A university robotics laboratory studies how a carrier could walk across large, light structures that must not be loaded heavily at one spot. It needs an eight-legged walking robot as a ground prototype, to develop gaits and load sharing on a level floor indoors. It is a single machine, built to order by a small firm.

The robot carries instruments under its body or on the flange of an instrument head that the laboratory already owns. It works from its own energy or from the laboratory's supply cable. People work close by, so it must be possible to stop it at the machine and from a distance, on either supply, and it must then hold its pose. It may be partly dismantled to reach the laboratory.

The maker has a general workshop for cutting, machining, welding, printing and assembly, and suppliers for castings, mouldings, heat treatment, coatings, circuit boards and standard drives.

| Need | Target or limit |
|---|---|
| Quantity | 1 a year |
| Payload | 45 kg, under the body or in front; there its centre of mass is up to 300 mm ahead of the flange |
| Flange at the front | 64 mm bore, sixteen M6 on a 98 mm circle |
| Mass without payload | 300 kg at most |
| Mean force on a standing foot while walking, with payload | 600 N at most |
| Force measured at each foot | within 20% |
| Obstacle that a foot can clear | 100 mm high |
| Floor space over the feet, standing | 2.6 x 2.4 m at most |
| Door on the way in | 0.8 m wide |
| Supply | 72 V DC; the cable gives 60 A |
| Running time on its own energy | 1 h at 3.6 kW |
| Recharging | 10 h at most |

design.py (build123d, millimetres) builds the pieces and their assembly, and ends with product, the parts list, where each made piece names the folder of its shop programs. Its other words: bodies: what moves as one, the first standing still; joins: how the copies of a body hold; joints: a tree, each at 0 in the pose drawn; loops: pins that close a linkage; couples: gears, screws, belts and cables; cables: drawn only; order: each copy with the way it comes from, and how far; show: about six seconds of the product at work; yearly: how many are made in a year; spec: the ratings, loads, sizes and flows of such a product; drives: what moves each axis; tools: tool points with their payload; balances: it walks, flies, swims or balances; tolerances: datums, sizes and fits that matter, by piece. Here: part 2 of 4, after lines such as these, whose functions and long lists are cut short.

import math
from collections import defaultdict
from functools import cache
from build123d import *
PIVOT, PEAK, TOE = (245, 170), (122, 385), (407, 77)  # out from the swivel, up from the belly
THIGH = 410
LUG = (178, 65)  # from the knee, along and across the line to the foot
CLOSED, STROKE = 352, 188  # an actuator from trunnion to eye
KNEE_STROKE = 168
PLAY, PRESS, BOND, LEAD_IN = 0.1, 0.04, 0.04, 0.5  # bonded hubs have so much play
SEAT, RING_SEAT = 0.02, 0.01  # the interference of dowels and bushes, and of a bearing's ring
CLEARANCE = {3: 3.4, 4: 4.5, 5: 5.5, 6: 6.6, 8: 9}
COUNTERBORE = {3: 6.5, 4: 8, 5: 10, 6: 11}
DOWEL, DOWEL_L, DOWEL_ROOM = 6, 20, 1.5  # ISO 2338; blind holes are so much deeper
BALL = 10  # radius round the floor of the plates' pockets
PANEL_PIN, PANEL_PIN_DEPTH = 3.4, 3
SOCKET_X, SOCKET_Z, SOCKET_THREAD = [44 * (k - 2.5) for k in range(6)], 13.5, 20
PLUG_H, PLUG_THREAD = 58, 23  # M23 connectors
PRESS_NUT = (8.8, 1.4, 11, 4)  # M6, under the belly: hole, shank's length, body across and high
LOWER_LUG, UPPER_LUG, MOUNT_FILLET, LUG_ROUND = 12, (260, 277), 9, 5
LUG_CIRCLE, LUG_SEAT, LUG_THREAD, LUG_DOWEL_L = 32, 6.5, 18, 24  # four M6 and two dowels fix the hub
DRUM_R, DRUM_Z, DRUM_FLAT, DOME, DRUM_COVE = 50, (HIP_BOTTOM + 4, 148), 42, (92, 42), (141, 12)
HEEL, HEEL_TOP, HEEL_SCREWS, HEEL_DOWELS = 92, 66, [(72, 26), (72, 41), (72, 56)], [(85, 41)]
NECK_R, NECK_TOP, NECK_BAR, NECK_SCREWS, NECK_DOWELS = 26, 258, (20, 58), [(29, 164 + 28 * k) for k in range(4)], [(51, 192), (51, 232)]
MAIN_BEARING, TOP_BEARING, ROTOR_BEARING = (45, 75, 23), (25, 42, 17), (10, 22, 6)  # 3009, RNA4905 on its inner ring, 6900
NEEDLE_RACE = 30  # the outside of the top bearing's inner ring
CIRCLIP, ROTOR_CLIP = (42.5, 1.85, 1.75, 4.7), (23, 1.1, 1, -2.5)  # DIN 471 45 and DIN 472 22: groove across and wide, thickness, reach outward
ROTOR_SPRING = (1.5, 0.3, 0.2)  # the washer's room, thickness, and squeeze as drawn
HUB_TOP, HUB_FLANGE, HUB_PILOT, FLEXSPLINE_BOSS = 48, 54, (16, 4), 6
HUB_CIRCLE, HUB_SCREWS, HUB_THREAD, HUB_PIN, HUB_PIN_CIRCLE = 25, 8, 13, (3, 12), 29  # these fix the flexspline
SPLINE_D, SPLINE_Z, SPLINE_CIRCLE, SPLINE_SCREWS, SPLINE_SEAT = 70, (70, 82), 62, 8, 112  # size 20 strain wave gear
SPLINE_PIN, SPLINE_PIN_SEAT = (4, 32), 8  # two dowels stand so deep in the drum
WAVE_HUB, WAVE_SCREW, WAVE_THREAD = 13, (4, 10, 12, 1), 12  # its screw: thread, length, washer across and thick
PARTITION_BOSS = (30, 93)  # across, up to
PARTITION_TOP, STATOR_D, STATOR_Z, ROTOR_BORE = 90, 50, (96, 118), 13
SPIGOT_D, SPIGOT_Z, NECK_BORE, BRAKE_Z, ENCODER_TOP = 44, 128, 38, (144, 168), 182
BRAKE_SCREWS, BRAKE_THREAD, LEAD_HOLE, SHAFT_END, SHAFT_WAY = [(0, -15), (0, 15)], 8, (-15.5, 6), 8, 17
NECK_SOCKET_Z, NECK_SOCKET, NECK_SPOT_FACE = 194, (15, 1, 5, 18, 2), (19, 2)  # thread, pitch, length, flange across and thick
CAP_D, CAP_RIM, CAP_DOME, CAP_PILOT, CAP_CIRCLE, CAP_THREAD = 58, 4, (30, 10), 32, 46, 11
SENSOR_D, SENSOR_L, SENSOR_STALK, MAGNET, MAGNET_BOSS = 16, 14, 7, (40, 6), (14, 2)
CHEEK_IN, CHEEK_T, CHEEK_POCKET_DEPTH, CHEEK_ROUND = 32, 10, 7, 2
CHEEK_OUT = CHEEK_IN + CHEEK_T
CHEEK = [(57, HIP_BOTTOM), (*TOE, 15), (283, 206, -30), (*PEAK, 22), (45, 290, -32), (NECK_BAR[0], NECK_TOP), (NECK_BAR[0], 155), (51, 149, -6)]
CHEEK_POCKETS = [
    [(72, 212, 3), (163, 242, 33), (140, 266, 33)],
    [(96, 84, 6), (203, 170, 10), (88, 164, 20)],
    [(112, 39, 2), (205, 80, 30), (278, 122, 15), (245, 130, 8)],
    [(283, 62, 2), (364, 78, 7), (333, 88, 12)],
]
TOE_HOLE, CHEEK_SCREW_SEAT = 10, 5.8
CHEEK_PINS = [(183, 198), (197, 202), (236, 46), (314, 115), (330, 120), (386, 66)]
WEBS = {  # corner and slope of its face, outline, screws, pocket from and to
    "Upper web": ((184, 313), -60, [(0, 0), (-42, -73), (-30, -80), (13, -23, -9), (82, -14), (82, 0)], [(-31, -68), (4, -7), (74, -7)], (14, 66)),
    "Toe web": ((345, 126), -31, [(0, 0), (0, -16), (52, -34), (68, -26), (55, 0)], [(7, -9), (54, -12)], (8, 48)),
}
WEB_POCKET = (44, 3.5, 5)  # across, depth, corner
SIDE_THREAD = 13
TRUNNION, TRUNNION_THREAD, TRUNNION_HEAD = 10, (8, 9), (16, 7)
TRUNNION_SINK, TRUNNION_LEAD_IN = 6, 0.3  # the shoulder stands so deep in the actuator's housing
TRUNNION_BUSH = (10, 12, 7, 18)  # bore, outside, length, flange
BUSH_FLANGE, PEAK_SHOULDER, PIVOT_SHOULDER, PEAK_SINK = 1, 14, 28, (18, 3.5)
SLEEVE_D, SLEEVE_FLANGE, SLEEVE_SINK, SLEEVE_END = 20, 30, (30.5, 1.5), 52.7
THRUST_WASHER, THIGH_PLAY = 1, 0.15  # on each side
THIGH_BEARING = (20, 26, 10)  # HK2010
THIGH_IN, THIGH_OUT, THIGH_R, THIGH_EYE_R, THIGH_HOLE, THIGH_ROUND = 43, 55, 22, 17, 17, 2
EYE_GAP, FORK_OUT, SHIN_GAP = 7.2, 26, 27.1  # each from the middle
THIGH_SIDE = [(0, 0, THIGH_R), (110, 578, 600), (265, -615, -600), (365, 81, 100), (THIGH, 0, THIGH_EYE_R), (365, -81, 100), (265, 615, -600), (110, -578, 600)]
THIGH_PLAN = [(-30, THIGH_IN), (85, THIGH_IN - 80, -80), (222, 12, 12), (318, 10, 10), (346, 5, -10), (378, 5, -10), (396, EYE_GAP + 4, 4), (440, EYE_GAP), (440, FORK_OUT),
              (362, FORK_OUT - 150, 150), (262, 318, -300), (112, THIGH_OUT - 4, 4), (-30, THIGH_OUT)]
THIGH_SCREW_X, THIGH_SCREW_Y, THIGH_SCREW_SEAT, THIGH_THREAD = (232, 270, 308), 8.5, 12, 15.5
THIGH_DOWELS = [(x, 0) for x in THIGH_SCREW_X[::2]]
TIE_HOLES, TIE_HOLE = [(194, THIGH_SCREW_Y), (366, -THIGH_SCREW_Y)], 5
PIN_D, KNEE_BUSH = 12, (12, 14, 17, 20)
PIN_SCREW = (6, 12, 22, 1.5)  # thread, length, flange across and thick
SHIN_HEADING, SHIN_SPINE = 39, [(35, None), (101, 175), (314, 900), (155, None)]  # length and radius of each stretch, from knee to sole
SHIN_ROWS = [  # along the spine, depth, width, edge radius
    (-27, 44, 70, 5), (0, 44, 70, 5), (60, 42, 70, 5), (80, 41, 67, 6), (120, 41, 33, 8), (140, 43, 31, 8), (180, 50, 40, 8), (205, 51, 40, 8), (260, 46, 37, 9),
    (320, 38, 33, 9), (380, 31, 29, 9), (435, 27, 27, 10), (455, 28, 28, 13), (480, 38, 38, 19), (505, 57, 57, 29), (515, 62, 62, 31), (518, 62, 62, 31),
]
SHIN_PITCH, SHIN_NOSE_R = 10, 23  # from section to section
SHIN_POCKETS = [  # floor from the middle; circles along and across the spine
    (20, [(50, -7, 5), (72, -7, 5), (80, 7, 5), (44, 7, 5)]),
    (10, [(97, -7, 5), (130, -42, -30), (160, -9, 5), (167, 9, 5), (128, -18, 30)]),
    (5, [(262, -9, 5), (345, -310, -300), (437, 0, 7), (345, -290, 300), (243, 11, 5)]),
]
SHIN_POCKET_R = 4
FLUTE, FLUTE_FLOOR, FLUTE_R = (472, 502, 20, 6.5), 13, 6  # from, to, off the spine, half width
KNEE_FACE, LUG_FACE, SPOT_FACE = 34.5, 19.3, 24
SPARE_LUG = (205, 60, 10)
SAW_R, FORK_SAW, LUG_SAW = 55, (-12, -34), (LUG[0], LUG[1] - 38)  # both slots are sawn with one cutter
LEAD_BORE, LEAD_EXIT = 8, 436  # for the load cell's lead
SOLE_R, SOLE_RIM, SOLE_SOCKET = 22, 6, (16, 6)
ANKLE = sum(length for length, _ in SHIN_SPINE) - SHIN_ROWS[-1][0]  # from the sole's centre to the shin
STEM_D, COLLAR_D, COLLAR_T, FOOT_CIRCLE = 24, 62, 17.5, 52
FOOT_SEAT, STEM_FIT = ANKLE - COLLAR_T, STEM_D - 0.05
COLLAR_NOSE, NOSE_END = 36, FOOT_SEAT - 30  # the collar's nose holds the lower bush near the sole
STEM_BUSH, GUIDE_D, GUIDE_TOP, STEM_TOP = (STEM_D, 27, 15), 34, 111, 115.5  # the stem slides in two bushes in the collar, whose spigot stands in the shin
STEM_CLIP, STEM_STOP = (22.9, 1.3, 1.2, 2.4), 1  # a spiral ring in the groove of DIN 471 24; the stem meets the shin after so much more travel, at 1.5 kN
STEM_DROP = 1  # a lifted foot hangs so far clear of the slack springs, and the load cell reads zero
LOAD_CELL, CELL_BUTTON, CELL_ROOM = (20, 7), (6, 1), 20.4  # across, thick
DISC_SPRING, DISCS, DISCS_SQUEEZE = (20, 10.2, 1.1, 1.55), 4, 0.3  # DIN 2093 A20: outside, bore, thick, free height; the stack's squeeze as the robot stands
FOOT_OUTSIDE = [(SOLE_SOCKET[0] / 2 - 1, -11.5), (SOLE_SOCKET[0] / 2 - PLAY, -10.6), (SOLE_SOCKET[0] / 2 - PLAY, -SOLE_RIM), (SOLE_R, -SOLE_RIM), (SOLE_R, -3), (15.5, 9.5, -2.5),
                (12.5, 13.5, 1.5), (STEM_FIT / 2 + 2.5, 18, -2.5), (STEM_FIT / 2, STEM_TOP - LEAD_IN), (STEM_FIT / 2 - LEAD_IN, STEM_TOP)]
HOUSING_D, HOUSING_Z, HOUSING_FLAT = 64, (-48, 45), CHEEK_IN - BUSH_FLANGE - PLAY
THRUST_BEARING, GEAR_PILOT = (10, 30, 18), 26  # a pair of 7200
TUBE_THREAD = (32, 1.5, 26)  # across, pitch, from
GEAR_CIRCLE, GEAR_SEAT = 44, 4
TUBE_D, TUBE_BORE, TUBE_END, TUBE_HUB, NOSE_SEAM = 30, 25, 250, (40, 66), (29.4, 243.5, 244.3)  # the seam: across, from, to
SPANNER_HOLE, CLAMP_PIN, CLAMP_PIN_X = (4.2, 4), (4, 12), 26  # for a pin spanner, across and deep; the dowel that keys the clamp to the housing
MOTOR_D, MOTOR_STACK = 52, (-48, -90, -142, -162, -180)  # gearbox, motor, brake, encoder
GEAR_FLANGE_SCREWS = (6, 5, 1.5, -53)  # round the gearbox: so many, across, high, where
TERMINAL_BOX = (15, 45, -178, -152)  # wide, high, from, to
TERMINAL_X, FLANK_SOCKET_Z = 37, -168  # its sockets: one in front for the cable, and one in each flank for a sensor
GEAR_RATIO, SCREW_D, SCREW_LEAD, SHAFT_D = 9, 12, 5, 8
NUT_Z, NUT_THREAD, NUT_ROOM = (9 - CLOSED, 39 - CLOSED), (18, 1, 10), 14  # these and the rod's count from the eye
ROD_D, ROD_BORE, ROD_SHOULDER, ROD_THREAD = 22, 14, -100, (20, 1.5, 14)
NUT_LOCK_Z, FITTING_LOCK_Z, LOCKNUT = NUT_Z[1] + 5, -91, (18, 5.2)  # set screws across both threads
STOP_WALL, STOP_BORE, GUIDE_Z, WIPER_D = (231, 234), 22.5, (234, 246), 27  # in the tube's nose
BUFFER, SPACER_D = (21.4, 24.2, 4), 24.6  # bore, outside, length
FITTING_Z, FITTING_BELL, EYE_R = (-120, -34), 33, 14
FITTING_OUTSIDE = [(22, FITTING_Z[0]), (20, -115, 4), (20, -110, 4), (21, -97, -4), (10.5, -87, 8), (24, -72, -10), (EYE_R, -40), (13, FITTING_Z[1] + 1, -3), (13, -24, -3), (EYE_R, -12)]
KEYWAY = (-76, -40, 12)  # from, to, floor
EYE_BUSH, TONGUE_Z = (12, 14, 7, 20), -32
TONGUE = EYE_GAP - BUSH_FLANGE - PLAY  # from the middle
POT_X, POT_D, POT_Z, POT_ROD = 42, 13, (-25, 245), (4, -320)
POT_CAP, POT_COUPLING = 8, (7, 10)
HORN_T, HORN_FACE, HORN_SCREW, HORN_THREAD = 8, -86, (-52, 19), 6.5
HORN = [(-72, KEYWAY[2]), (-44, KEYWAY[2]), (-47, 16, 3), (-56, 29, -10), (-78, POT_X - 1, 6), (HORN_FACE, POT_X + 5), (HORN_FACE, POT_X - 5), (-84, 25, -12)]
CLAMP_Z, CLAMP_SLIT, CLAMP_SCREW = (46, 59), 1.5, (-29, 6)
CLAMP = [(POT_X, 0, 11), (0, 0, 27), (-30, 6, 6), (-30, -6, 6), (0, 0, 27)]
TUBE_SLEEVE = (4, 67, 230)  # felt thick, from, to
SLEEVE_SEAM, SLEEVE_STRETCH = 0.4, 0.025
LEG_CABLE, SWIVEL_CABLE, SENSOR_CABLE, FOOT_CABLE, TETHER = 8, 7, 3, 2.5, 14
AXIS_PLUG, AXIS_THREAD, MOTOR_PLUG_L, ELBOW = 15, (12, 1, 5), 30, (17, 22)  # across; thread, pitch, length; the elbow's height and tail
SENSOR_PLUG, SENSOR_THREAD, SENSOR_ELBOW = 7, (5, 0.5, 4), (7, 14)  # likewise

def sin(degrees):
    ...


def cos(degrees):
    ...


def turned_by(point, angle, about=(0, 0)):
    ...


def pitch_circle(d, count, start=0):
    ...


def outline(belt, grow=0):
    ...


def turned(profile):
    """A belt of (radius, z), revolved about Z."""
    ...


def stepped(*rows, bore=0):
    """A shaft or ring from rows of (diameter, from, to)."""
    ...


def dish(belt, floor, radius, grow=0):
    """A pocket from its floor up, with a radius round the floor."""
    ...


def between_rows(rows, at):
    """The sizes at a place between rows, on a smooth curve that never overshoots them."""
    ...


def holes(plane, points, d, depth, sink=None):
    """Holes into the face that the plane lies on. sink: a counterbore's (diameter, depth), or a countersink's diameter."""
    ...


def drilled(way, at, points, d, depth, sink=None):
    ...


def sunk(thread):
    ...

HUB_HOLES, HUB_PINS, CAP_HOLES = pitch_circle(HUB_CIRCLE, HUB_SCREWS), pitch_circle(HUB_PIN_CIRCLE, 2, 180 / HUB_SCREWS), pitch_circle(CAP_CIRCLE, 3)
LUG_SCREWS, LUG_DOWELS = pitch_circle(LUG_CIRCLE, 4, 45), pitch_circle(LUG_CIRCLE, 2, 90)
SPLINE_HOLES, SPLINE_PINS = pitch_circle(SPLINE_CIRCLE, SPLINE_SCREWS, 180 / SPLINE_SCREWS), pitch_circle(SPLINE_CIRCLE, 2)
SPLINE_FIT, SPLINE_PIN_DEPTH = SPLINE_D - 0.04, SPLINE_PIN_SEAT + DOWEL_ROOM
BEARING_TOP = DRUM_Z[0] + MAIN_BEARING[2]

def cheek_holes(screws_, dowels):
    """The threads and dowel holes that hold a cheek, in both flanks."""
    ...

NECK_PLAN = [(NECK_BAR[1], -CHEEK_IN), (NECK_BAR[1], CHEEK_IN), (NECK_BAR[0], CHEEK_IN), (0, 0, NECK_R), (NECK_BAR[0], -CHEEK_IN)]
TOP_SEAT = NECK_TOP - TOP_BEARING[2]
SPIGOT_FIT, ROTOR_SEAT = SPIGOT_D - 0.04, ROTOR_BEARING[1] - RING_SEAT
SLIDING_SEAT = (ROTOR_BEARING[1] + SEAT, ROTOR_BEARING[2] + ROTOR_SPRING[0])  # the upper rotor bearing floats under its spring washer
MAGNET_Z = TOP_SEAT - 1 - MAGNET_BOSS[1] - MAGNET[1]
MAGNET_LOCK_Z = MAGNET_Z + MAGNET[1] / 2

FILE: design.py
@cache
def make_swivel_neck():
    """Holds the upper rotor bearing, the brake, the encoder and the top bearing."""
    with BuildPart() as neck:
        extrude(Plane.XY.offset(DRUM_Z[1]) * outline(NECK_PLAN), NECK_TOP - DRUM_Z[1])
        add(turned([(0, SPIGOT_Z), (SPIGOT_FIT / 2 - LEAD_IN, SPIGOT_Z), (SPIGOT_FIT / 2, SPIGOT_Z + LEAD_IN), (SPIGOT_FIT / 2, DRUM_Z[1]), (0, DRUM_Z[1])]))
        add(drilled("+Z", NECK_TOP, [(0, 0)], NECK_BORE, NECK_TOP - BRAKE_Z[0], (TOP_BEARING[1] - RING_SEAT, TOP_BEARING[2])), mode=Mode.SUBTRACT)
        add(drilled("+Z", NECK_TOP, [(0, 0)], MAGNET[0] + PLAY, NECK_TOP - MAGNET_Z), mode=Mode.SUBTRACT)
        add(drilled("-Z", SPIGOT_Z, [(0, 0)], SHAFT_WAY, BRAKE_Z[0] - SPIGOT_Z, SLIDING_SEAT), mode=Mode.SUBTRACT)
        add(drilled("-Z", SPIGOT_Z, [(0, 0)], SLIDING_SEAT[0], 1, SLIDING_SEAT[0] + 2 * LEAD_IN), mode=Mode.SUBTRACT)
        add(drilled("-Z", SPIGOT_Z, BRAKE_SCREWS, 3, BRAKE_Z[0] - SPIGOT_Z, (CLEARANCE[3], BRAKE_Z[0] - SPIGOT_Z - BRAKE_THREAD)), mode=Mode.SUBTRACT)
        add(drilled("-Z", SPIGOT_Z, [(LEAD_HOLE[0], 0)], LEAD_HOLE[1], BRAKE_Z[0] - SPIGOT_Z), mode=Mode.SUBTRACT)
        add(drilled("-X", -NECK_R, [(0, NECK_SOCKET_Z)], NECK_SOCKET[0], 10, NECK_SPOT_FACE), mode=Mode.SUBTRACT)
        add(drilled("-X", -NECK_R, [(0, MAGNET_LOCK_Z)], 4, 10), mode=Mode.SUBTRACT)
        add(cheek_holes(NECK_SCREWS, NECK_DOWELS), mode=Mode.SUBTRACT)
    return neck.part


def shaft_end(d, z, way):
    """The chamfered end of a round, for a profile that runs toward +z: way is -1 at its start and 1 at its end."""
    return [(d / 2 - LEAD_IN, z), (d / 2, z - way * LEAD_IN)][::-way]


HUB_END, HUB_PILOT_FIT = HUB_TOP + HUB_PILOT[1], HUB_PILOT[0] - 0.02
HUB_OUTSIDE = [(HUB_FLANGE / 2, LOWER_LUG), (HUB_FLANGE / 2, DRUM_Z[0]), (MAIN_BEARING[0] / 2, DRUM_Z[0]), *shaft_end(MAIN_BEARING[0], HUB_TOP, 1), (HUB_PILOT_FIT / 2, HUB_TOP), *shaft_end(HUB_PILOT_FIT, HUB_END, 1)]
HUB_PIN_DEPTH, HUB_DOWEL_DEPTH = HUB_PIN[1] - FLEXSPLINE_BOSS + DOWEL_ROOM, LUG_DOWEL_L - LOWER_LUG + DOWEL_ROOM
ROTOR_BEARING_Z = PARTITION_TOP - ROTOR_BEARING[2]
PARTITION_OUTSIDE = [*shaft_end(SPLINE_FIT, SPLINE_Z[1], -1), *shaft_end(SPLINE_FIT, PARTITION_TOP, 1), (PARTITION_BOSS[0] / 2, PARTITION_TOP), *shaft_end(*PARTITION_BOSS, 1)]
PARTITION_INSIDE = [(ROTOR_SEAT / 2 + 0.3, PARTITION_BOSS[1]), (ROTOR_SEAT / 2, PARTITION_BOSS[1] - 0.3), (ROTOR_SEAT / 2, ROTOR_BEARING_Z), (9, ROTOR_BEARING_Z), (9, SPLINE_Z[1])]
WAVE_Z = (SPLINE_Z[0], SPLINE_Z[1] - 3)
SHAFT_START, SHAFT_STEP = WAVE_Z[0] + 0.5, ROTOR_BEARING_Z + 0.5  # both stand back, so that the end screw clamps the hub and the bearing's inner ring
SHAFT_OUTSIDE = [*shaft_end(SHAFT_END, SHAFT_START, -1), (SHAFT_END / 2, SHAFT_STEP), *shaft_end(ROTOR_BEARING[0], SHAFT_STEP, -1), (ROTOR_BEARING[0] / 2, PARTITION_TOP),
                 (ROTOR_BORE / 2 - 0.025, PARTITION_TOP), (ROTOR_BORE / 2 - 0.025, SPIGOT_Z), (ROTOR_BEARING[0] / 2, SPIGOT_Z), *shaft_end(ROTOR_BEARING[0], BRAKE_Z[0] - 6, 1),
                 (SHAFT_END / 2, BRAKE_Z[0] - 6), *shaft_end(SHAFT_END, ENCODER_TOP - 4, 1)]
SHAFT_FLAT, SHAFT_FLATS = 3.3, [(SHAFT_START, ROTOR_BEARING_Z + 0.2), (BRAKE_Z[0] + 2, ENCODER_TOP - 4)]
CAP_TOP = UPPER_LUG[1] + CAP_DOME[1]
CAP_JOURNAL, CAP_SHOULDER = TOP_BEARING[0] + SEAT, TOP_BEARING[0] + 4
CAP_OUTSIDE = [*shaft_end(CAP_JOURNAL, TOP_SEAT, -1), (CAP_JOURNAL / 2, NECK_TOP), (CAP_SHOULDER / 2, NECK_TOP), (CAP_PILOT / 2 - 0.02, UPPER_LUG[0]), (CAP_PILOT / 2 - 0.02, UPPER_LUG[1]),
               (CAP_D / 2, UPPER_LUG[1]), (CAP_D / 2 - 1, UPPER_LUG[1] + CAP_RIM - 1, 1), (CAP_DOME[0] / 2 + 2, UPPER_LUG[1] + CAP_RIM + 1, -1), (4, CAP_TOP - 14, 14), (SENSOR_STALK / 2, CAP_TOP)]
CAP_INSIDE = [(SENSOR_STALK / 2, TOP_SEAT + SENSOR_L), (SENSOR_D / 2, TOP_SEAT + SENSOR_L), (SENSOR_D / 2, TOP_SEAT)]


@cache
def make_swivel_hub():
    """Stands on the lower lug, and carries the main bearing and the flexspline."""
    with BuildPart() as hub:
        add(turned([(0, LOWER_LUG), *HUB_OUTSIDE, (0, HUB_END)]))
        add(stepped((HUB_FLANGE, BEARING_TOP, BEARING_TOP + CIRCLIP[1]), bore=CIRCLIP[0]), mode=Mode.SUBTRACT)
        add(drilled("+Z", HUB_TOP, HUB_HOLES, 5, HUB_THREAD) + drilled("+Z", HUB_TOP, HUB_PINS, HUB_PIN[0] - SEAT, HUB_PIN_DEPTH), mode=Mode.SUBTRACT)
        add(drilled("-Z", LOWER_LUG, LUG_SCREWS, 6, LUG_THREAD) + drilled("-Z", LOWER_LUG, LUG_DOWELS, DOWEL - SEAT, HUB_DOWEL_DEPTH), mode=Mode.SUBTRACT)
    return hub.part


@cache
def make_partition():
    """Keeps the gear's grease from the motor, and holds the lower rotor bearing between a shoulder and a circlip, against the gear's thrust both ways."""
    with BuildPart() as plate:
        add(turned(PARTITION_OUTSIDE + PARTITION_INSIDE))
        add(stepped((ROTOR_CLIP[0], PARTITION_TOP, PARTITION_TOP + ROTOR_CLIP[1])), mode=Mode.SUBTRACT)
        add(drilled("+Z", PARTITION_TOP, SPLINE_PINS, SPLINE_PIN[0] + PLAY, PARTITION_TOP), mode=Mode.SUBTRACT)
        add(drilled("+Z", PARTITION_TOP, SPLINE_HOLES, CLEARANCE[4], PARTITION_TOP), mode=Mode.SUBTRACT)
    return plate.part


def shaft_flats():
    with BuildPart() as flats:
        for low, high in SHAFT_FLATS:
            with Locations((SHAFT_FLAT, 0, low)):
                Box(SHAFT_END, SHAFT_END, high - low, align=(Align.MIN, Align.CENTER, Align.MIN))
    return flats.part


@cache
def make_rotor_shaft():
    """Its flats drive the wave generator and the brake's disc."""
    with BuildPart() as shaft:
        add(turned([(0, SHAFT_OUTSIDE[0][1]), *SHAFT_OUTSIDE, (0, SHAFT_OUTSIDE[-1][1])]))
        add(shaft_flats(), mode=Mode.SUBTRACT)
        add(drilled("-Z", SHAFT_START, [(0, 0)], WAVE_SCREW[0], WAVE_THREAD), mode=Mode.SUBTRACT)
    return shaft.part


@cache
def make_swivel_cap():
    """The top bearing's inner ring is pressed on against its shoulder, and slides into the needles with it."""
    with BuildPart() as cap:
        add(turned(CAP_OUTSIDE + CAP_INSIDE))
        add(drilled("+Z", UPPER_LUG[1] + CAP_RIM, CAP_HOLES, CLEARANCE[4], CAP_RIM, sunk(4)), mode=Mode.SUBTRACT)
    return cap.part


# ================================================================ hip bracket, thigh and shin; X outward, Y up, Z across the leg
CHEEK_SCREWS = HEEL_SCREWS + NECK_SCREWS + [turned_by(screw, slope, corner) for corner, slope, _, screws, _ in WEBS.values() for screw in screws]
CHEEK_DOWELS = HEEL_DOWELS + NECK_DOWELS


@cache
def make_left_cheek():
    """The inner face is Z = 0."""
    with BuildPart() as cheek:
        extrude(outline(CHEEK), CHEEK_T)
        fillet(cheek.edges().group_by(Axis.Z)[-1], CHEEK_ROUND)
        add([dish(pocket, CHEEK_T - CHEEK_POCKET_DEPTH, BALL, BALL) for pocket in CHEEK_POCKETS], mode=Mode.SUBTRACT)
        add(drilled("+Z", CHEEK_T, CHEEK_SCREWS, CLEARANCE[4], CHEEK_T, (COUNTERBORE[4], CHEEK_T - CHEEK_SCREW_SEAT)), mode=Mode.SUBTRACT)
        add(drilled("+Z", CHEEK_T, [PEAK], TRUNNION_BUSH[1], CHEEK_T, PEAK_SINK), mode=Mode.SUBTRACT)
        add(drilled("+Z", CHEEK_T, [PIVOT], *SLEEVE_SINK), mode=Mode.SUBTRACT)
        add(drilled("+Z", CHEEK_T - SLEEVE_SINK[1], [PIVOT], SLEEVE_D, CHEEK_T, SLEEVE_D + 2 * LEAD_IN), mode=Mode.SUBTRACT)
        add(drilled("+Z", CHEEK_T, CHEEK_DOWELS, DOWEL, CHEEK_T), mode=Mode.SUBTRACT)
        add(drilled("+Z", CHEEK_T, CHEEK_PINS, PANEL_PIN, PANEL_PIN_DEPTH), mode=Mode.SUBTRACT)
        add(drilled("+Z", CHEEK_T, [TOE], TOE_HOLE, CHEEK_T), mode=Mode.SUBTRACT)
    return cheek.part


@cache
def make_right_cheek():
    with BuildPart() as cheek:
        add(make_left_cheek())
        mirror(about=Plane.XY, mode=Mode.REPLACE)
    return cheek.part


def web(name):
    """X down its face, Y out of it."""
    _, _, profile, screws, (start, end) = WEBS[name]
    across, depth, corner = WEB_POCKET
    with BuildPart() as part:
        extrude(outline(profile), CHEEK_IN, both=True)
        with BuildSketch(Plane.XZ):
            with Locations(((start + end) / 2, 0)):
                RectangleRounded(end - start, across, corner)
        extrude(amount=depth, mode=Mode.SUBTRACT)
        for s, way in ((-1, "-Z"), (1, "+Z")):
            add(drilled(way, s * CHEEK_IN, screws, 4, SIDE_THREAD), mode=Mode.SUBTRACT)
    return part.part


@cache
def make_upper_web():
    return web("Upper web")


@cache
def make_toe_web():
    return web("Toe web")


JOURNAL_D = THIGH_BEARING[0] - 0.03
FLANGE_Z = (CHEEK_OUT - SLEEVE_SINK[1], THIGH_IN - THIGH_PLAY - THRUST_WASHER)
SLEEVE_OUTSIDE = [*shaft_end(SLEEVE_D + PRESS, CHEEK_IN, -1), ((SLEEVE_D + PRESS) / 2, FLANGE_Z[0]), *[(SLEEVE_FLANGE / 2, z) for z in FLANGE_Z],
                  (JOURNAL_D / 2, FLANGE_Z[1]), *shaft_end(JOURNAL_D, SLEEVE_END, 1)]


@cache
def make_pivot_sleeve():
    """Pressed into the cheek: the thigh turns on it, and the knee actuator's trunnion in it."""
    with BuildPart() as sleeve:
        add(turned([(TRUNNION_BUSH[1] / 2, CHEEK_IN), *SLEEVE_OUTSIDE, (TRUNNION_BUSH[1] / 2, SLEEVE_END)]))
    return sleeve.part


THIGH_DOWEL_DEPTH = DOWEL_L / 2 + 0.5


@cache
def make_thigh_half():
    """Two halves, one turned over, are screwed and dowelled together into a fork at each end."""
    with BuildPart() as half:
        extrude(outline(THIGH_SIDE), THIGH_OUT)
        extrude(Plane.XZ * outline(THIGH_PLAN), 2 * THIGH_R, both=True, mode=Mode.INTERSECT)
        outer = [face for face in half.faces() if face.normal_at().Z > 0.1]
        fillet(Shell(outer).edges().filter_by(lambda edge: sum(edge in face.edges() for face in outer) == 1), THIGH_ROUND)
        add(drilled("-Z", THIGH_IN, [(0, 0)], THIGH_HOLE, THIGH_OUT, (THIGH_BEARING[1] - PRESS, THIGH_BEARING[2])), mode=Mode.SUBTRACT)
        add(drilled("+Z", FORK_OUT, [(THIGH, 0)], KNEE_BUSH[1], FORK_OUT), mode=Mode.SUBTRACT)
        add(drilled("+Z", THIGH_OUT, [(x, THIGH_SCREW_Y) for x in THIGH_SCREW_X], CLEARANCE[4], THIGH_OUT, (COUNTERBORE[4], THIGH_OUT - THIGH_SCREW_SEAT)), mode=Mode.SUBTRACT)
        add(drilled("-Z", 0, [(x, -THIGH_SCREW_Y) for x in THIGH_SCREW_X], 4, THIGH_THREAD), mode=Mode.SUBTRACT)
        add(drilled("-Z", 0, THIGH_DOWELS, DOWEL, THIGH_DOWEL_DEPTH), mode=Mode.SUBTRACT)
        add(drilled("-Z", 0, TIE_HOLES, TIE_HOLE, THIGH_OUT), mode=Mode.SUBTRACT)
    return half.part


def spine(along, across=0):
    """A point of the shin, so far along its spine from the knee and so far toward its back, and the heading there."""
    x, y, heading = 0, 0, SHIN_HEADING
    for k, (length, radius) in enumerate(SHIN_SPINE):
        run = along if k == len(SHIN_SPINE) - 1 else min(along, length)
        turn = math.degrees(run / radius) if radius else 0
        x, y = turned_by((2 * radius * sin(turn / 2) if radius else run, 0), heading - turn / 2, (x, y))
        heading, along = heading - turn, along - run
    return *turned_by((0, across), heading, (x, y)), heading


def spine_plane(along):
    x, y, heading = spine(along)
    return Plane((x, y, 0), x_dir=(-sin(heading), cos(heading), 0), z_dir=(cos(heading), sin(heading), 0))


@cache
def shin_skin():
    """It runs on by one section past the nose and by two past the ankle."""
    first, last = SHIN_ROWS[0][0], SHIN_ROWS[-1][0]
    with BuildPart() as skin:
        for along in range(first - SHIN_PITCH, last + 2 * SHIN_PITCH, SHIN_PITCH):
            _, depth, width, radius = between_rows(SHIN_ROWS, min(max(along, first), last))
            with BuildSketch(spine_plane(along)):
                RectangleRounded(depth, width, min(radius, depth / 2 - 0.5, width / 2 - 0.5))
        loft()
    return skin.part


def shin_belt(circles):
    return [(*spine(along, across)[:2], radius) for along, across, radius in circles]


SHIN_DISHES = [(shin_belt(circles), floor, SHIN_POCKET_R) for floor, circles in SHIN_POCKETS] + [
    (shin_belt([(along, s * FLUTE[2], FLUTE[3]) for along in FLUTE[:2]]), FLUTE_FLOOR, FLUTE_R) for s in (-1, 1)]
SHIN_ENDS = [(0, 0, SHIN_NOSE_R), (60, -30), *[spine(SHIN_ROWS[-1][0], across)[:2] for across in (-60, 110)], (40, 120), (25, 60)]  # the nose and the ankle
FOOT_HOLES = pitch_circle(FOOT_CIRCLE, 4)
FOOT_THREAD = 10.5

DISCS_Z, DISCS_H = STEM_TOP + LOAD_CELL[1], DISCS * DISC_SPRING[3] - DISCS_SQUEEZE
ANKLE_BORES = [(GUIDE_D, STEM_TOP + STEM_STOP - ANKLE), (CELL_ROOM, DISCS_Z + DISCS_H - ANKLE)]  # across, deep; the floor of the first is the stem's stop


@cache
def make_shin():
    """The knee is at the origin, and the foot on +X."""
    ankle = spine_plane(SHIN_ROWS[-1][0])
    with BuildPart() as shin:
        add(shin_skin())
        extrude(outline(SHIN_ENDS), SHIN_ROWS[0][2], both=True, mode=Mode.INTERSECT)
        pockets = [dish(*pocket) for pocket in SHIN_DISHES]
        slots = [Pos(*centre) * stepped((2 * SAW_R, -half, half)) for centre, half in ((FORK_SAW, SHIN_GAP), (LUG_SAW, EYE_GAP))]
        add(pockets + [pocket.mirror(Plane.XY) for pocket in pockets] + slots, mode=Mode.SUBTRACT)
        eyes = [hole for s, way in ((-1, "-Z"), (1, "+Z")) for at, face in (((0, 0), KNEE_FACE), (LUG, LUG_FACE)) for hole in drilled(way, s * (face + 5), [at], PIN_D, face + 5, (SPOT_FACE, 5))]
        through = drilled("+Z", KNEE_FACE, [SPARE_LUG[:2]], SPARE_LUG[2], 2 * KNEE_FACE) + drilled("+Z", KNEE_FACE, [spine(LEAD_EXIT)[:2]], LEAD_BORE + 2, 2 * KNEE_FACE)
        in_ankle = holes(ankle, [(0, 0)], LEAD_BORE, SHIN_ROWS[-1][0] - LEAD_EXIT) + holes(ankle, FOOT_HOLES, 4, FOOT_THREAD)
        add(eyes + through + in_ankle, mode=Mode.SUBTRACT)
        for d, depth in ANKLE_BORES:
            add(holes(ankle, [(0, 0)], d, depth, d + 2 * LEAD_IN), mode=Mode.SUBTRACT)
    return shin.part


PIN_FIT, PIN_THREAD = PIN_D - 0.04, PIN_SCREW[1] + 3.5


def pin(half):
    """Drawn against the shin by a flanged screw in each end."""
    with BuildPart() as part:
        add(turned([(0, -half), *shaft_end(PIN_FIT, -half, -1), *shaft_end(PIN_FIT, half, 1), (0, half)]))
        for s, way in ((-1, "-Z"), (1, "+Z")):
            add(drilled(way, s * half, [(0, 0)], PIN_SCREW[0], PIN_THREAD), mode=Mode.SUBTRACT)
    return part.part


@cache
def make_knee_pin():
    return pin(KNEE_FACE - PLAY)


@cache
def make_lug_pin():
    return pin(LUG_FACE - PLAY)


STEM_CLIP_Z = GUIDE_TOP + STEM_DROP + DISCS_SQUEEZE  # it meets the collar as the foot lifts
STEM_GROOVE = (STEM_CLIP_Z + STEM_CLIP[2] - STEM_CLIP[1], STEM_CLIP_Z + STEM_CLIP[2])
GUIDE_FIT = GUIDE_D - 0.04
COLLAR_OUTSIDE = [*shaft_end(COLLAR_NOSE, NOSE_END, -1), (COLLAR_NOSE / 2 + 2, FOOT_SEAT - 2, -2), *shaft_end(COLLAR_D, FOOT_SEAT, -1), *shaft_end(COLLAR_D, ANKLE, 1), (GUIDE_FIT / 2, ANKLE), *shaft_end(GUIDE_FIT, GUIDE_TOP, 1)]
COLLAR_INSIDE = [(STEM_BUSH[1] / 2 + 0.3, GUIDE_TOP), (STEM_BUSH[1] / 2, GUIDE_TOP - 0.3), (STEM_BUSH[1] / 2, NOSE_END + 0.3), (STEM_BUSH[1] / 2 + 0.3, NOSE_END)]


@cache
def make_foot():
    """A plunger that is free to turn: the collar's bushes take its bending, and only its thrust reaches the load cell. The origin is the centre of the sole's ball; Z runs up to the shin."""
    with BuildPart() as foot:
        add(turned([(0, FOOT_OUTSIDE[0][1]), *FOOT_OUTSIDE, (0, STEM_TOP)]))
        add(stepped((GUIDE_D, *STEM_GROOVE), bore=STEM_CLIP[0]), mode=Mode.SUBTRACT)
    return foot.part


@cache
def make_ankle_collar():
    """Guides the foot's stem; its spigot passes the side force into the shin."""
    with BuildPart() as collar:
        add(turned(COLLAR_OUTSIDE + COLLAR_INSIDE))
        add(drilled("-Z", FOOT_SEAT, FOOT_HOLES, CLEARANCE[4], COLLAR_T), mode=Mode.SUBTRACT)
    return collar.part


@cache
def make_sole():
    with BuildPart() as sole:
        Sphere(SOLE_R)
        split(bisect_by=Plane.XY.offset(-SOLE_RIM), keep=Keep.BOTTOM)
        add(drilled("+Z", -SOLE_RIM, [(0, 0)], *SOLE_SOCKET), mode=Mode.SUBTRACT)
    return sole.part


# ================================================================ linear actuator
GEAR_HOLES = pitch_circle(GEAR_CIRCLE, 4, 45)
HOUSING_OUTSIDE = [*shaft_end(HOUSING_D, HOUSING_Z[0], -1), *shaft_end(HOUSING_D, HOUSING_Z[1], 1)]
HOUSING_INSIDE = [(TUBE_THREAD[0] / 2, HOUSING_Z[1]), (TUBE_THREAD[0] / 2, TUBE_THREAD[2] - 4), (THRUST_BEARING[1] / 2, TUBE_THREAD[2] - 4), (THRUST_BEARING[1] / 2, -THRUST_BEARING[2]),
                  (GEAR_PILOT / 2, -THRUST_BEARING[2]), (GEAR_PILOT / 2, HOUSING_Z[0])]


TRUNNION_SEAT, CLAMP_PIN_DEPTH = HOUSING_FLAT - TRUNNION_SINK, CLAMP_PIN[1] / 2 + DOWEL_ROOM


@cache
def make_actuator_housing():
    """A fitted bore in each flat takes a trunnion's shear and bending; its thread only keeps it in, at 12 N m."""
    with BuildPart() as housing:
        add(turned(HOUSING_OUTSIDE + HOUSING_INSIDE))
        Box(2 * HOUSING_D, 2 * HOUSING_FLAT, 4 * HOUSING_D, mode=Mode.INTERSECT)
        add(drilled("+Z", HOUSING_Z[1], GEAR_HOLES, CLEARANCE[4], HOUSING_Z[1] - HOUSING_Z[0], (COUNTERBORE[4], HOUSING_Z[1] - GEAR_SEAT)), mode=Mode.SUBTRACT)
        add(drilled("+Y", HOUSING_FLAT, [(0, 0)], TRUNNION_THREAD[0], 2 * HOUSING_FLAT), mode=Mode.SUBTRACT)
        for s, way in ((-1, "-Y"), (1, "+Y")):
            add(drilled(way, s * HOUSING_FLAT, [(0, 0)], TRUNNION, TRUNNION_SINK, TRUNNION + 2 * TRUNNION_LEAD_IN), mode=Mode.SUBTRACT)
        add(drilled("+Z", HOUSING_Z[1], [(CLAMP_PIN_X, 0)], CLAMP_PIN[0] - SEAT, CLAMP_PIN_DEPTH), mode=Mode.SUBTRACT)
    return housing.part


TUBE_SPIGOT, TUBE_RELIEF = THRUST_BEARING[1] - 0.05, (29.6, HOUSING_Z[1] - 3)
TUBE_OUTSIDE = [*shaft_end(TUBE_SPIGOT, 0, -1), (TUBE_SPIGOT / 2, TUBE_THREAD[2]), (TUBE_THREAD[0] / 2, TUBE_THREAD[2] + 1), (TUBE_THREAD[0] / 2, TUBE_RELIEF[1]), (TUBE_RELIEF[0] / 2, TUBE_RELIEF[1]),
                (TUBE_RELIEF[0] / 2, HOUSING_Z[1] + PLAY), (TUBE_HUB[0] / 2 - 0.02, HOUSING_Z[1] + PLAY), *shaft_end(TUBE_HUB[0] - 0.04, TUBE_HUB[1], 1), (TUBE_D / 2, TUBE_HUB[1]), *shaft_end(TUBE_D, TUBE_END, 1)]
TUBE_INSIDE = [((WIPER_D - SEAT) / 2, TUBE_END), ((WIPER_D - SEAT) / 2, GUIDE_Z[1]), *[((TUBE_BORE - SEAT) / 2, z) for z in GUIDE_Z[::-1]], *[(STOP_BORE / 2, z) for z in STOP_WALL[::-1]],
               (TUBE_BORE / 2, STOP_WALL[0]), (TUBE_BORE / 2, 0)]


CLAMP_MIDDLE = sum(CLAMP_Z) / 2


@cache
def make_actuator_tube():
    """A pin spanner tightens it to 35 N m, with thread lock: its spigot then clamps the thrust bearings' outer rings with 5.5 kN. The wall in its nose stops the nut."""
    with BuildPart() as tube:
        add(turned(TUBE_OUTSIDE + TUBE_INSIDE))
        add(stepped((2 * TUBE_D, *NOSE_SEAM[1:]), bore=NOSE_SEAM[0]), mode=Mode.SUBTRACT)
        for s, way in ((-1, "-Y"), (1, "+Y")):
            add(drilled(way, s * TUBE_HUB[0] / 2, [(0, CLAMP_MIDDLE)], *SPANNER_HOLE), mode=Mode.SUBTRACT)
    return tube.part


ROD_FIT, ROD_END, ROD_RELIEF = ROD_D - 0.06, ROD_SHOULDER + ROD_THREAD[2], (17.8, ROD_SHOULDER + 3)
ROD_OUTSIDE = [*shaft_end(ROD_FIT, NUT_Z[1], -1), *shaft_end(ROD_FIT, ROD_SHOULDER, 1), (ROD_RELIEF[0] / 2, ROD_SHOULDER), (ROD_RELIEF[0] / 2, ROD_RELIEF[1]), (ROD_THREAD[0] / 2, ROD_RELIEF[1]),
               (ROD_THREAD[0] / 2, ROD_END - 1), (ROD_THREAD[0] / 2 - 1, ROD_END)]


@cache
def make_rod():
    with BuildPart() as rod:
        add(turned([*ROD_OUTSIDE, (ROD_BORE / 2, ROD_END), (ROD_BORE / 2, NUT_Z[1])]))
        add(drilled("-Z", NUT_Z[1], [(0, 0)], NUT_THREAD[0], NUT_ROOM), mode=Mode.SUBTRACT)
        add(drilled("-X", -ROD_D / 2, [(0, NUT_LOCK_Z)], 3, ROD_D / 2), mode=Mode.SUBTRACT)
    return rod.part


SPACER_L = STROKE - KNEE_STROKE


@cache
def make_stroke_spacer():
    """On a knee actuator's rod, between nut and buffer: it ends the stroke before the leg's links meet."""
    with BuildPart() as spacer:
        with BuildSketch():
            Circle(SPACER_D / 2)
            Circle((ROD_D + PLAY) / 2, mode=Mode.SUBTRACT)
        extrude(amount=SPACER_L)
    return spacer.part


FITTING_INSIDE = [(0, ROD_END + 5), (ROD_THREAD[0] / 2, ROD_END + 5), (ROD_THREAD[0] / 2, ROD_SHOULDER), (FITTING_BELL / 2, ROD_SHOULDER), (FITTING_BELL / 2, FITTING_Z[0])]
EYE_OUTLINE = [(-2 * EYE_R, FITTING_Z[0]), (2 * EYE_R, FITTING_Z[0]), (2 * EYE_R, -12), (EYE_R + 1, -12), (0, 0, EYE_R), (-EYE_R - 1, -12), (-2 * EYE_R, -12)]
HORN_TAP = 8


@cache
def make_rod_fitting():
    """Its bell passes over the tube's nose as the actuator closes. Its eye is bushed plainly on the pin, which so takes the screw's torque."""
    with BuildPart() as fitting:
        add(turned([*FITTING_OUTSIDE, (EYE_R, EYE_R + 1), (0, EYE_R + 1), *FITTING_INSIDE]))
        extrude(Plane.XZ * outline(EYE_OUTLINE), 2 * EYE_R, both=True, mode=Mode.INTERSECT)
        with Locations(*[(0, s * (TONGUE + EYE_R), TONGUE_Z) for s in (-1, 1)]):
            Box(4 * EYE_R, 2 * EYE_R, EYE_R - TONGUE_Z + 1, align=(Align.CENTER, Align.CENTER, Align.MIN), mode=Mode.SUBTRACT)
        add(drilled("+Y", TONGUE, [(0, 0)], EYE_BUSH[1], 2 * TONGUE), mode=Mode.SUBTRACT)
        add(drilled("-X", -2 * EYE_R, [(0, FITTING_LOCK_Z)], 4, 2 * EYE_R), mode=Mode.SUBTRACT)
        with BuildSketch(Plane.YZ.offset(KEYWAY[2])):
            with Locations((0, sum(KEYWAY[:2]) / 2)):
                SlotOverall(KEYWAY[1] - KEYWAY[0], HORN_T + PLAY, rotation=90)
        extrude(amount=HORN_T, mode=Mode.SUBTRACT)
        add(drilled("+X", KEYWAY[2], [(0, HORN_SCREW[0])], 3, HORN_TAP), mode=Mode.SUBTRACT)
    return fitting.part


@cache
def make_sensor_horn():
    """X along the actuator, Y toward the potentiometer, whose rod it draws."""
    with BuildPart() as horn:
        extrude(outline(HORN), HORN_T / 2, both=True)
        add(drilled("+Y", HORN_SCREW[1], [(HORN_SCREW[0], 0)], CLEARANCE[3], HORN_SCREW[1]), mode=Mode.SUBTRACT)
        add(drilled("-X", HORN_FACE, [(POT_X, 0)], 3, HORN_THREAD), mode=Mode.SUBTRACT)
    return horn.part


@cache
def make_sensor_clamp():
    """Dowelled to the housing and clamped on the tube, it locks the tube's thread and keeps the potentiometer in line."""
    with BuildPart() as clamp:
        with BuildSketch(Plane.XY.offset(CLAMP_Z[0])):
            add(outline(CLAMP))
            Circle(TUBE_HUB[0] / 2, mode=Mode.SUBTRACT)
            Rectangle(2 * POT_X, CLAMP_SLIT, align=(Align.MAX, Align.CENTER), mode=Mode.SUBTRACT)
            with Locations((POT_X, 0)):
                Circle((POT_D + PLAY) / 2, mode=Mode.SUBTRACT)
        extrude(amount=CLAMP_Z[1] - CLAMP_Z[0])
        add(drilled("-Z", CLAMP_Z[0], [(CLAMP_PIN_X, 0)], CLAMP_PIN[0] + PLAY, CLAMP_PIN_DEPTH), mode=Mode.SUBTRACT)
        add(drilled("+Y", 25, [(CLAMP_SCREW[0], CLAMP_MIDDLE)], CLEARANCE[4], 25, (COUNTERBORE[4], 25 - CLAMP_SCREW[1])), mode=Mode.SUBTRACT)
        add(drilled("+Y", 0, [(CLAMP_SCREW[0], CLAMP_MIDDLE)], 4, 25), mode=Mode.SUBTRACT)
        add(drilled("+X", POT_X + CLAMP[0][2], [(0, CLAMP_MIDDLE)], 4, CLAMP[0][2]), mode=Mode.SUBTRACT)
    return clamp.part


@cache
def make_tube_sleeve():
    """Felt, drawn tight round the tube and sewn along +X."""
    thick, start, end = TUBE_SLEEVE
    inside = TUBE_D * (1 - SLEEVE_STRETCH)
    with BuildPart() as felt:
        add(stepped((inside + 2 * thick, start, end), bore=inside))
        with Locations((0, 0, start)):
            Box(inside, SLEEVE_SEAM, end - start, align=(Align.MIN, Align.CENTER, Align.MIN), mode=Mode.SUBTRACT)
    return felt.part


# ================================================================ bought parts
def keyed(profile, across, top, depth):
    """A turned screw with a hexagon socket."""
    with BuildPart() as part:
        add(turned(profile))
        with BuildSketch(Plane.XY.offset(top)):
            RegularPolygon(across / 2, 6, major_radius=False)
        extrude(amount=-depth, mode=Mode.SUBTRACT)
    return part.part


HEADS = {3: (5.5, 2.5), 4: (7, 3), 5: (8.5, 4), 6: (10, 5), 8: (13, 6)}  # ISO 4762: head and key


@cache
def make_cap_screw(d, length):
    head, key = HEADS[d]
    return keyed([(0, -length), (d / 2, -length), (d / 2, 0), (head / 2, 0), (head / 2, d), (0, d)], key, d, 0.55 * d)


@cache
def make_sunk_screw(d, length):
    return keyed([(0, -length), (d / 2, -length), (d / 2, (d - sunk(d)) / 2), (sunk(d) / 2, 0), (0, 0)], HEADS[d][1] - 1, 0, 0.4 * d)


@cache
def make_set_screw(d, length):
    return keyed([(0, -length), (d / 2, -length), (d / 2, 0), (0, 0)], d / 2, 0, 0.4 * length)


@cache
def make_dowel(d, length, pull=0):
    """Pull: the thread by which it is drawn out."""
    inside = [(0, 2 * pull), (pull / 2, 2 * pull), (pull / 2, 0)] if pull else [(0, 0)]
    return turned([*inside, (0.4 * d, 0), (d / 2, 0.1 * d), (d / 2, length - 0.1 * d), (0.4 * d, length), (0, length)])


@cache
def make_circlip(clip):
    """For a shaft, or for a bore if it reaches inward."""
    groove, _, thick, reach = clip
    with BuildPart() as ring:
        with BuildSketch():
            Circle(groove / 2)
            with Locations((0.2 * reach, 0)):
                Circle(groove / 2 + 0.8 * reach, mode=Mode.ADD if reach > 0 else Mode.SUBTRACT)
            with Locations(*[(-groove / 2 - 0.6 * reach, s * 0.85 * reach) for s in (-1, 1)]):
                Circle(0.6 * abs(reach))
                Circle(0.25 * abs(reach), mode=Mode.SUBTRACT)
            Circle(groove / 2, mode=Mode.SUBTRACT if reach > 0 else Mode.INTERSECT)
            Rectangle(groove, 0.6 * abs(reach), align=(Align.MAX, Align.CENTER), mode=Mode.SUBTRACT)
        extrude(amount=thick)
    return ring.part


@cache
def make_disc_springs():
    """In series, rim down at the bottom and rim up at the top."""
    outside, bore, thick, _ = DISC_SPRING
    pitch = DISCS_H / DISCS

    def vee(z, mouth, root):
        return [(mouth, z - pitch + thick), (root, z), (mouth, z + pitch - thick)]

    rims = [corner for k in range(1, DISCS, 2) for corner in vee(k * pitch, outside / 2, bore / 2 + 0.5)]
    bores = [corner for k in range(2, DISCS, 2) for corner in vee(k * pitch, bore / 2, outside / 2 - 0.5)]
    bottom, top = vee(0, bore / 2, outside / 2 - 0.5)[:0:-1], vee(DISCS_H, bore / 2, outside / 2 - 0.5)[1::-1]
    return turned([*bottom, (outside / 2, 0), *rims, (outside / 2, DISCS_H), *top, *bores[::-1]])


@cache
def make_spring_washer():
    """Bowed; its rim bears on the bearing's outer ring."""
    room, thick, squeeze = ROTOR_SPRING
    r, rise = ROTOR_BEARING[1] / 2 - 0.2, room + squeeze - thick
    bow = (r * r + rise * rise) / (2 * rise)
    with BuildPart() as washer:
        with BuildSketch(Plane.XZ):
            with Locations((0, rise - bow)):
                Circle(bow + thick)
                Circle(bow, mode=Mode.SUBTRACT)
        extrude(amount=2 * r, both=True)
        add(stepped((2 * r, -1, 2 * room), bore=SHAFT_WAY + 1), mode=Mode.INTERSECT)
    return washer.part


@cache
def make_shoulder_screw(shoulder):
    """With a short thread; the shoulder's end is Z = 0."""
    (d, length), (head, high) = TRUNNION_THREAD, TRUNNION_HEAD
    fit = TRUNNION - 0.03
    return keyed([(0, -length), (d / 2, -length), (d / 2, 0), (fit / 2, 0), (fit / 2, shoulder), (head / 2, shoulder), *shaft_end(head, shoulder + high, 1), (0, shoulder + high)], 5, shoulder + high, 4)


@cache
def make_pin_screw():
    d, length, flange, thick = PIN_SCREW
    return keyed([(0, -length), (d / 2, -length), (d / 2, 0), (flange / 2, 0), (flange / 2, thick), (7, thick), (6, thick + 2), (3.5, thick + 3.5), (0, thick + 3.5)], 4, thick + 3.5, 3)


@cache
def make_wave_screw():
    d, length, washer, thick = WAVE_SCREW
    head, key = HEADS[d]
    return keyed([(0, thick - length), (d / 2, thick - length), (d / 2, 0), (washer / 2, 0), (washer / 2, thick), (head / 2, thick), (head / 2, thick + d), (0, thick + d)], key, thick + d, 0.55 * d)


@cache
def make_press_nut():
    """Its shank points to +Z."""
    hole, shank, across, high = PRESS_NUT
    return stepped((across, -high, 0), (hole, 0, shank), bore=6)


@cache
def make_locknut():
    """A slotted bearing nut with a friction ring."""
    across, high = LOCKNUT
    with BuildPart() as nut:
        with BuildSketch():
            Circle(across / 2)
            Circle(THRUST_BEARING[0] / 2, mode=Mode.SUBTRACT)
            with PolarLocations(across / 2, 4):
                Rectangle(3, 3, mode=Mode.SUBTRACT)
        extrude(amount=high)
    return nut.part


@cache
def make_ring(bore, outside, low, high):
    return stepped((outside, low, high), bore=bore)


def raceway(radius, width, depth):
    """The row of balls between two rings, as a groove in the inner one; from below to above."""
    return [(radius, width / 3), (radius - depth, width / 3 + depth), (radius - depth, 2 * width / 3 - depth), (radius, 2 * width / 3)] if depth else []


def make_inner_ring(bearing, groove=0):
    bore, outside, width = bearing
    land = (bore + 0.32 * (outside - bore)) / 2
    return turned([(bore / 2, 0), (land, 0), *raceway(land, width, groove), (land, width), (bore / 2, width)])


def make_outer_ring(bearing, groove=0):
    """With its balls and seals."""
    bore, outside, width = bearing
    inside, land = (bore + 0.32 * (outside - bore) + PLAY) / 2, (outside - 0.32 * (outside - bore)) / 2
    return turned([(land, 0), (outside / 2, 0), (outside / 2, width), (land, width), (land, width - 0.3), (inside, width - 0.3), *raceway(inside, width, groove)[::-1], (inside, 0.3), (land, 0.3)])


@cache
def make_needle_race():
    """The top bearing's inner ring; its ends lead it into the needles."""
    bore, _, width = TOP_BEARING
    return turned([(bore / 2, 0), *shaft_end(NEEDLE_RACE, 0, -1), *shaft_end(NEEDLE_RACE, width, 1), (bore / 2, width)])


@cache
def make_bush(bush):
    """Flanged; the flange's outer face is Z = 0."""
    bore, outside, length, flange = bush
    return stepped((flange, 0, BUSH_FLANGE), (outside, BUSH_FLANGE, length), bore=bore)


def on_flat(shape):
    """Gives a hub the D bore of the rotor shaft."""
    with BuildPart() as hub:
        add(shape)
        with BuildSketch():
            Circle((SHAFT_END + BOND) / 2)
            split(bisect_by=Plane.YZ.offset(SHAFT_FLAT + BOND / 2), keep=Keep.BOTTOM)
        extrude(amount=NECK_TOP, mode=Mode.SUBTRACT)
    return hub.part


def tapped(shape, way, at, points, d, depth):
    with BuildPart() as part:
        add(shape)
        add(drilled(way, at, points, d, depth), mode=Mode.SUBTRACT)
    return part.part


@cache
def make_flexspline():
    """The hub's pilot centres it, and the screws' grip of 140 N m holds it; the dowels clock it and back them up."""
    boss, lip, bore = HUB_TOP + FLEXSPLINE_BOSS, SPLINE_Z[1] - 1, HUB_PILOT[0] / 2
    cup = turned([(bore, HUB_TOP), (17.5, HUB_TOP), (17.5, HUB_TOP + 2), (25.5, HUB_TOP + 2), (25.5, lip), (24.7, lip), (24.7, HUB_TOP + 2.8), (17.5, HUB_TOP + 2.8), (17.5, boss), (bore, boss)])
    return tapped(tapped(cup, "-Z", HUB_TOP, HUB_HOLES, CLEARANCE[5], FLEXSPLINE_BOSS), "-Z", HUB_TOP, HUB_PINS, HUB_PIN[0] + PLAY, FLEXSPLINE_BOSS)


@cache
def make_circular_spline():
    """Its screws, at 4.5 N m, grip with 150 N m on greased faces; the drum's dowels clock it and back them up."""
    ring, (low, high) = make_ring(51.4, SPLINE_FIT, *SPLINE_Z), SPLINE_Z
    return tapped(tapped(ring, "+Z", high, SPLINE_HOLES, 4, high - low), "+Z", high, SPLINE_PINS, SPLINE_PIN[0] + PLAY, high - low)


@cache
def make_wave_generator():
    """Its hub bears on the lower rotor bearing's inner ring."""
    return on_flat(stepped((49, *WAVE_Z), (WAVE_HUB, WAVE_Z[1], ROTOR_BEARING_Z)))


@cache
def make_swivel_brake():
    """With a room for its disc, and a flat that lets the stator's leads pass."""
    low, high = BRAKE_Z
    with BuildPart() as brake:
        add(turned([(5, low), (18, low), (18, high), (11.5, high), (11.5, high - 8), (5, high - 8)]))
        split(bisect_by=Plane.YZ.offset(LEAD_HOLE[0] + LEAD_HOLE[1] / 2), keep=Keep.TOP)
        add(drilled("-Z", low, BRAKE_SCREWS, CLEARANCE[3], high - low), mode=Mode.SUBTRACT)
    return brake.part


@cache
def make_brake_disc():
    """It floats on the shaft's flat."""
    return on_flat(stepped((22, BRAKE_Z[1] - 7.7, BRAKE_Z[1] - 0.3)))


@cache
def make_swivel_encoder():
    return turned([(4.5, BRAKE_Z[1]), (12, BRAKE_Z[1]), (12, ENCODER_TOP), (0, ENCODER_TOP), (0, ENCODER_TOP - 3), (4.5, ENCODER_TOP - 3)])


@cache
def make_swivel_sensor():
    """Its stalk ends in a socket, flush with the top of the cap."""
    case = stepped((SENSOR_D - PLAY, TOP_SEAT + 0.5, TOP_SEAT + SENSOR_L), (SENSOR_STALK - PLAY, TOP_SEAT + SENSOR_L, CAP_TOP))
    return tapped(case, "+Z", CAP_TOP, [(0, 0)], SENSOR_THREAD[0], SENSOR_THREAD[2] + 1)


@cache
def make_sensor_magnet():
    top = MAGNET_Z + MAGNET[1]
    return stepped((MAGNET[0], MAGNET_Z, top), (MAGNET_BOSS[0], top, top + MAGNET_BOSS[1]))


@cache
def make_neck_socket():
    """Its shell is screwed in first; the leads of stator, brake and encoder are drawn through it, and their insert is clipped in from the front."""
    thread_, _, length, flange, thick = NECK_SOCKET
    return tapped(stepped((thread_, -length, 0), (flange, 0, thick)), "+Z", thick, [(0, 0)], AXIS_THREAD[0], AXIS_THREAD[2] + 1)


@cache
def make_elbow_plug(across, coupling, elbow):
    """Its coupling's thread points to -Z, and its cable leaves along X."""
    (thread_, _, length), (high, tail) = coupling, elbow
    with BuildPart() as plug:
        add(turned([(0, -length), (thread_ / 2, -length), (thread_ / 2, 0), (across / 2, 0), (across / 2 - 1, high - 1, 1), (0, high)]))
        with BuildSketch(Plane.YZ):
            with Locations((0, high - across / 2)):
                Circle(0.4 * across)
        extrude(amount=tail)
    return plug.part


@cache
def make_motor_plug():
    (thread_, _, length), r = AXIS_THREAD, AXIS_PLUG / 2
    return turned([(0, -length), (thread_ / 2, -length), (thread_ / 2, 0), (r, 0), (r, 10), (r - 1, 11), (r - 1, 22), (LEG_CABLE / 2 + 1, MOTOR_PLUG_L), (0, MOTOR_PLUG_L)])


@cache
def make_load_cell():
    """Its button stands on the stem, and its lead leaves through the disc springs."""
    return stepped((CELL_BUTTON[0], STEM_TOP, STEM_TOP + CELL_BUTTON[1]), (LOAD_CELL[0], STEM_TOP + CELL_BUTTON[1], DISCS_Z))


@cache
def make_gearbox():
    """With the heads of the screws that hold its flange."""
    (front, back), (count, head, high, at) = MOTOR_STACK[:2], GEAR_FLANGE_SCREWS
    with BuildPart() as case:
        add(turned([(20, back), (MOTOR_D / 2, back), (MOTOR_D / 2, front), (GEAR_PILOT / 2, front), (GEAR_PILOT / 2, front + 2), (SHAFT_D / 2 + 0.05, front + 2), (SHAFT_D / 2 + 0.05, front - 12), (20, front - 12)]))
        with PolarLocations(MOTOR_D / 2, count, 180 / count):
            add(Pos(0, 0, at) * Rot(0, 90, 0) * keyed([(0, -1), (head / 2, -1), (head / 2, high - LEAD_IN), (head / 2 - LEAD_IN, high), (0, high)], head / 2, high, 1))
        add(drilled("+Z", front, GEAR_HOLES, 4, 10), mode=Mode.SUBTRACT)
    return case.part


COUPLING_Z, DRIVE_FLAT = (HOUSING_Z[0] + 3, -THRUST_BEARING[2] - 6), 3.3
COUPLING_MIDDLE = sum(COUPLING_Z) / 2


def flatted(shape, low, high):
    """Gives a shaft's end the flat that drives the coupling."""
    with BuildPart() as shaft:
        add(shape)
        with Locations((DRIVE_FLAT, 0, low)):
            Box(SHAFT_D, SHAFT_D, high - low, align=(Align.MIN, Align.CENTER, Align.MIN), mode=Mode.SUBTRACT)
    return shaft.part


@cache
def make_planet_carrier():
    front, back = MOTOR_STACK[:2]
    carrier = turned([(4.2, back + 4), (19.7, back + 4), (19.7, front - 12.2), (SHAFT_D / 2, front - 12.2), (SHAFT_D / 2, COUPLING_MIDDLE - 0.5), (0, COUPLING_MIDDLE - 0.5), (0, back + 18), (4.2, back + 18)])
    return flatted(carrier, COUPLING_Z[0], COUPLING_MIDDLE)


@cache
def make_coupling():
    with BuildPart() as coupling:
        with BuildSketch(Plane.XY.offset(COUPLING_Z[0])):
            Circle(SHAFT_D / 2)
            split(bisect_by=Plane.YZ.offset(DRIVE_FLAT), keep=Keep.BOTTOM)
        bore = extrude(amount=COUPLING_Z[1] - COUPLING_Z[0], mode=Mode.PRIVATE)
        add(stepped((22, *COUPLING_Z)))
        add(bore, mode=Mode.SUBTRACT)
    return coupling.part


@cache
def make_motor_stator():
    front, back = MOTOR_STACK[1:3]
    return turned([(3.05, back), (25, back), (25, front), (3.05, front), (3.05, front - 6), (13.5, front - 6), (13.5, back + 6), (3.05, back + 6)])


@cache
def make_motor_rotor():
    front, back, brake = MOTOR_STACK[1:4]
    return stepped((6, brake - 10, back + 6.2), (26, back + 6.2, front - 6.2), (6, front - 6.2, front + 5), (8, front + 5, front + 17))


@cache
def make_motor_encoder():
    front, back = MOTOR_STACK[3:]
    return turned([(0, back), (MOTOR_D / 2 - 3, back + 3, 3), (MOTOR_D / 2, front), (3.5, front), (3.5, front - 12), (0, front - 12)])


@cache
def make_terminal_box():
    """The leads of the gearmotor and of both sensors' sockets join in it, in the socket for the actuator's cable."""
    wide, high, start, end = TERMINAL_BOX
    with BuildPart() as box:
        with Locations((0, 0, start)):
            Box(high, wide, end - start, align=(Align.MIN, Align.CENTER, Align.MIN))
        fillet(box.edges().filter_by(Axis.Z).group_by(Axis.X)[-1], 5)
        Cylinder(MOTOR_D / 2, -2 * start, mode=Mode.SUBTRACT)
        add(drilled("+Z", end, [(TERMINAL_X, 0)], AXIS_THREAD[0], AXIS_THREAD[2] + 1), mode=Mode.SUBTRACT)
        for s, way in ((-1, "-Y"), (1, "+Y")):
            add(drilled(way, s * wide / 2, [(TERMINAL_X - 1, FLANK_SOCKET_Z)], SENSOR_THREAD[0], SENSOR_THREAD[2] + 1), mode=Mode.SUBTRACT)
    return box.part


@cache
def make_ball_screw():
    bore, _, width = THRUST_BEARING
    screw = stepped((SHAFT_D, COUPLING_MIDDLE + 0.5, COUPLING_Z[1]), (bore, COUPLING_Z[1], 0), (16, 0, 3), (SCREW_D, 3, TUBE_END))
    return flatted(screw, COUPLING_MIDDLE, COUPLING_Z[1])


NUT_LOCK_TOP = ROD_FIT / 2 - 0.2  # the set screw lies under the rod's skin

@cache
def make_ball_nut():
    """Its nose is spotted through the rod for the set screw."""
    nut = stepped((TUBE_BORE - PLAY, *NUT_Z), (NUT_THREAD[0], NUT_Z[1], NUT_Z[1] + NUT_THREAD[2]), bore=SCREW_D + PLAY)
    return tapped(nut, "-X", -NUT_LOCK_TOP, [(0, NUT_LOCK_Z)], 3.2, 3)


@cache
def make_potentiometer():
    """With the seam of each end cap."""
    (low, high), seam = POT_Z, POT_D - 1
    case = stepped((POT_D, low, low + POT_CAP), (seam, low + POT_CAP, low + POT_CAP + 1), (POT_D, low + POT_CAP + 1, high - POT_CAP - 1), (seam, high - POT_CAP - 1, high - POT_CAP), (POT_D, high - POT_CAP, high))
    return tapped(case, "+Z", high, [(0, 0)], POT_ROD[0] + PLAY, high - low - 20)


@cache
def make_potentiometer_rod():
    """A ball coupling at its end keeps side force from it."""
    across, length = POT_COUPLING
    return stepped((POT_ROD[0], POT_ROD[1], HORN_FACE - length), (across, HORN_FACE - length, HORN_FACE), (3, HORN_FACE, HORN_FACE + 4.5))


@cache
def make_socket():
    return stepped((SOCKET_THREAD, -14, 0), (26, 0, 3), (PLUG_THREAD, 3, 13))


@cache
def make_plug():
    """With its coupling nut and back shell; it stands on the socket's flange."""
    return turned([(PLUG_THREAD / 2, 3), (13.5, 3), (13.5, 19), (11.5, 21), (11.5, 33), (8, 43), (8, 50), (6, PLUG_H), (0, PLUG_H), (0, 13), (PLUG_THREAD / 2, 13)])


INLET_SHELL = (35, -18, 18)  # across, from, to
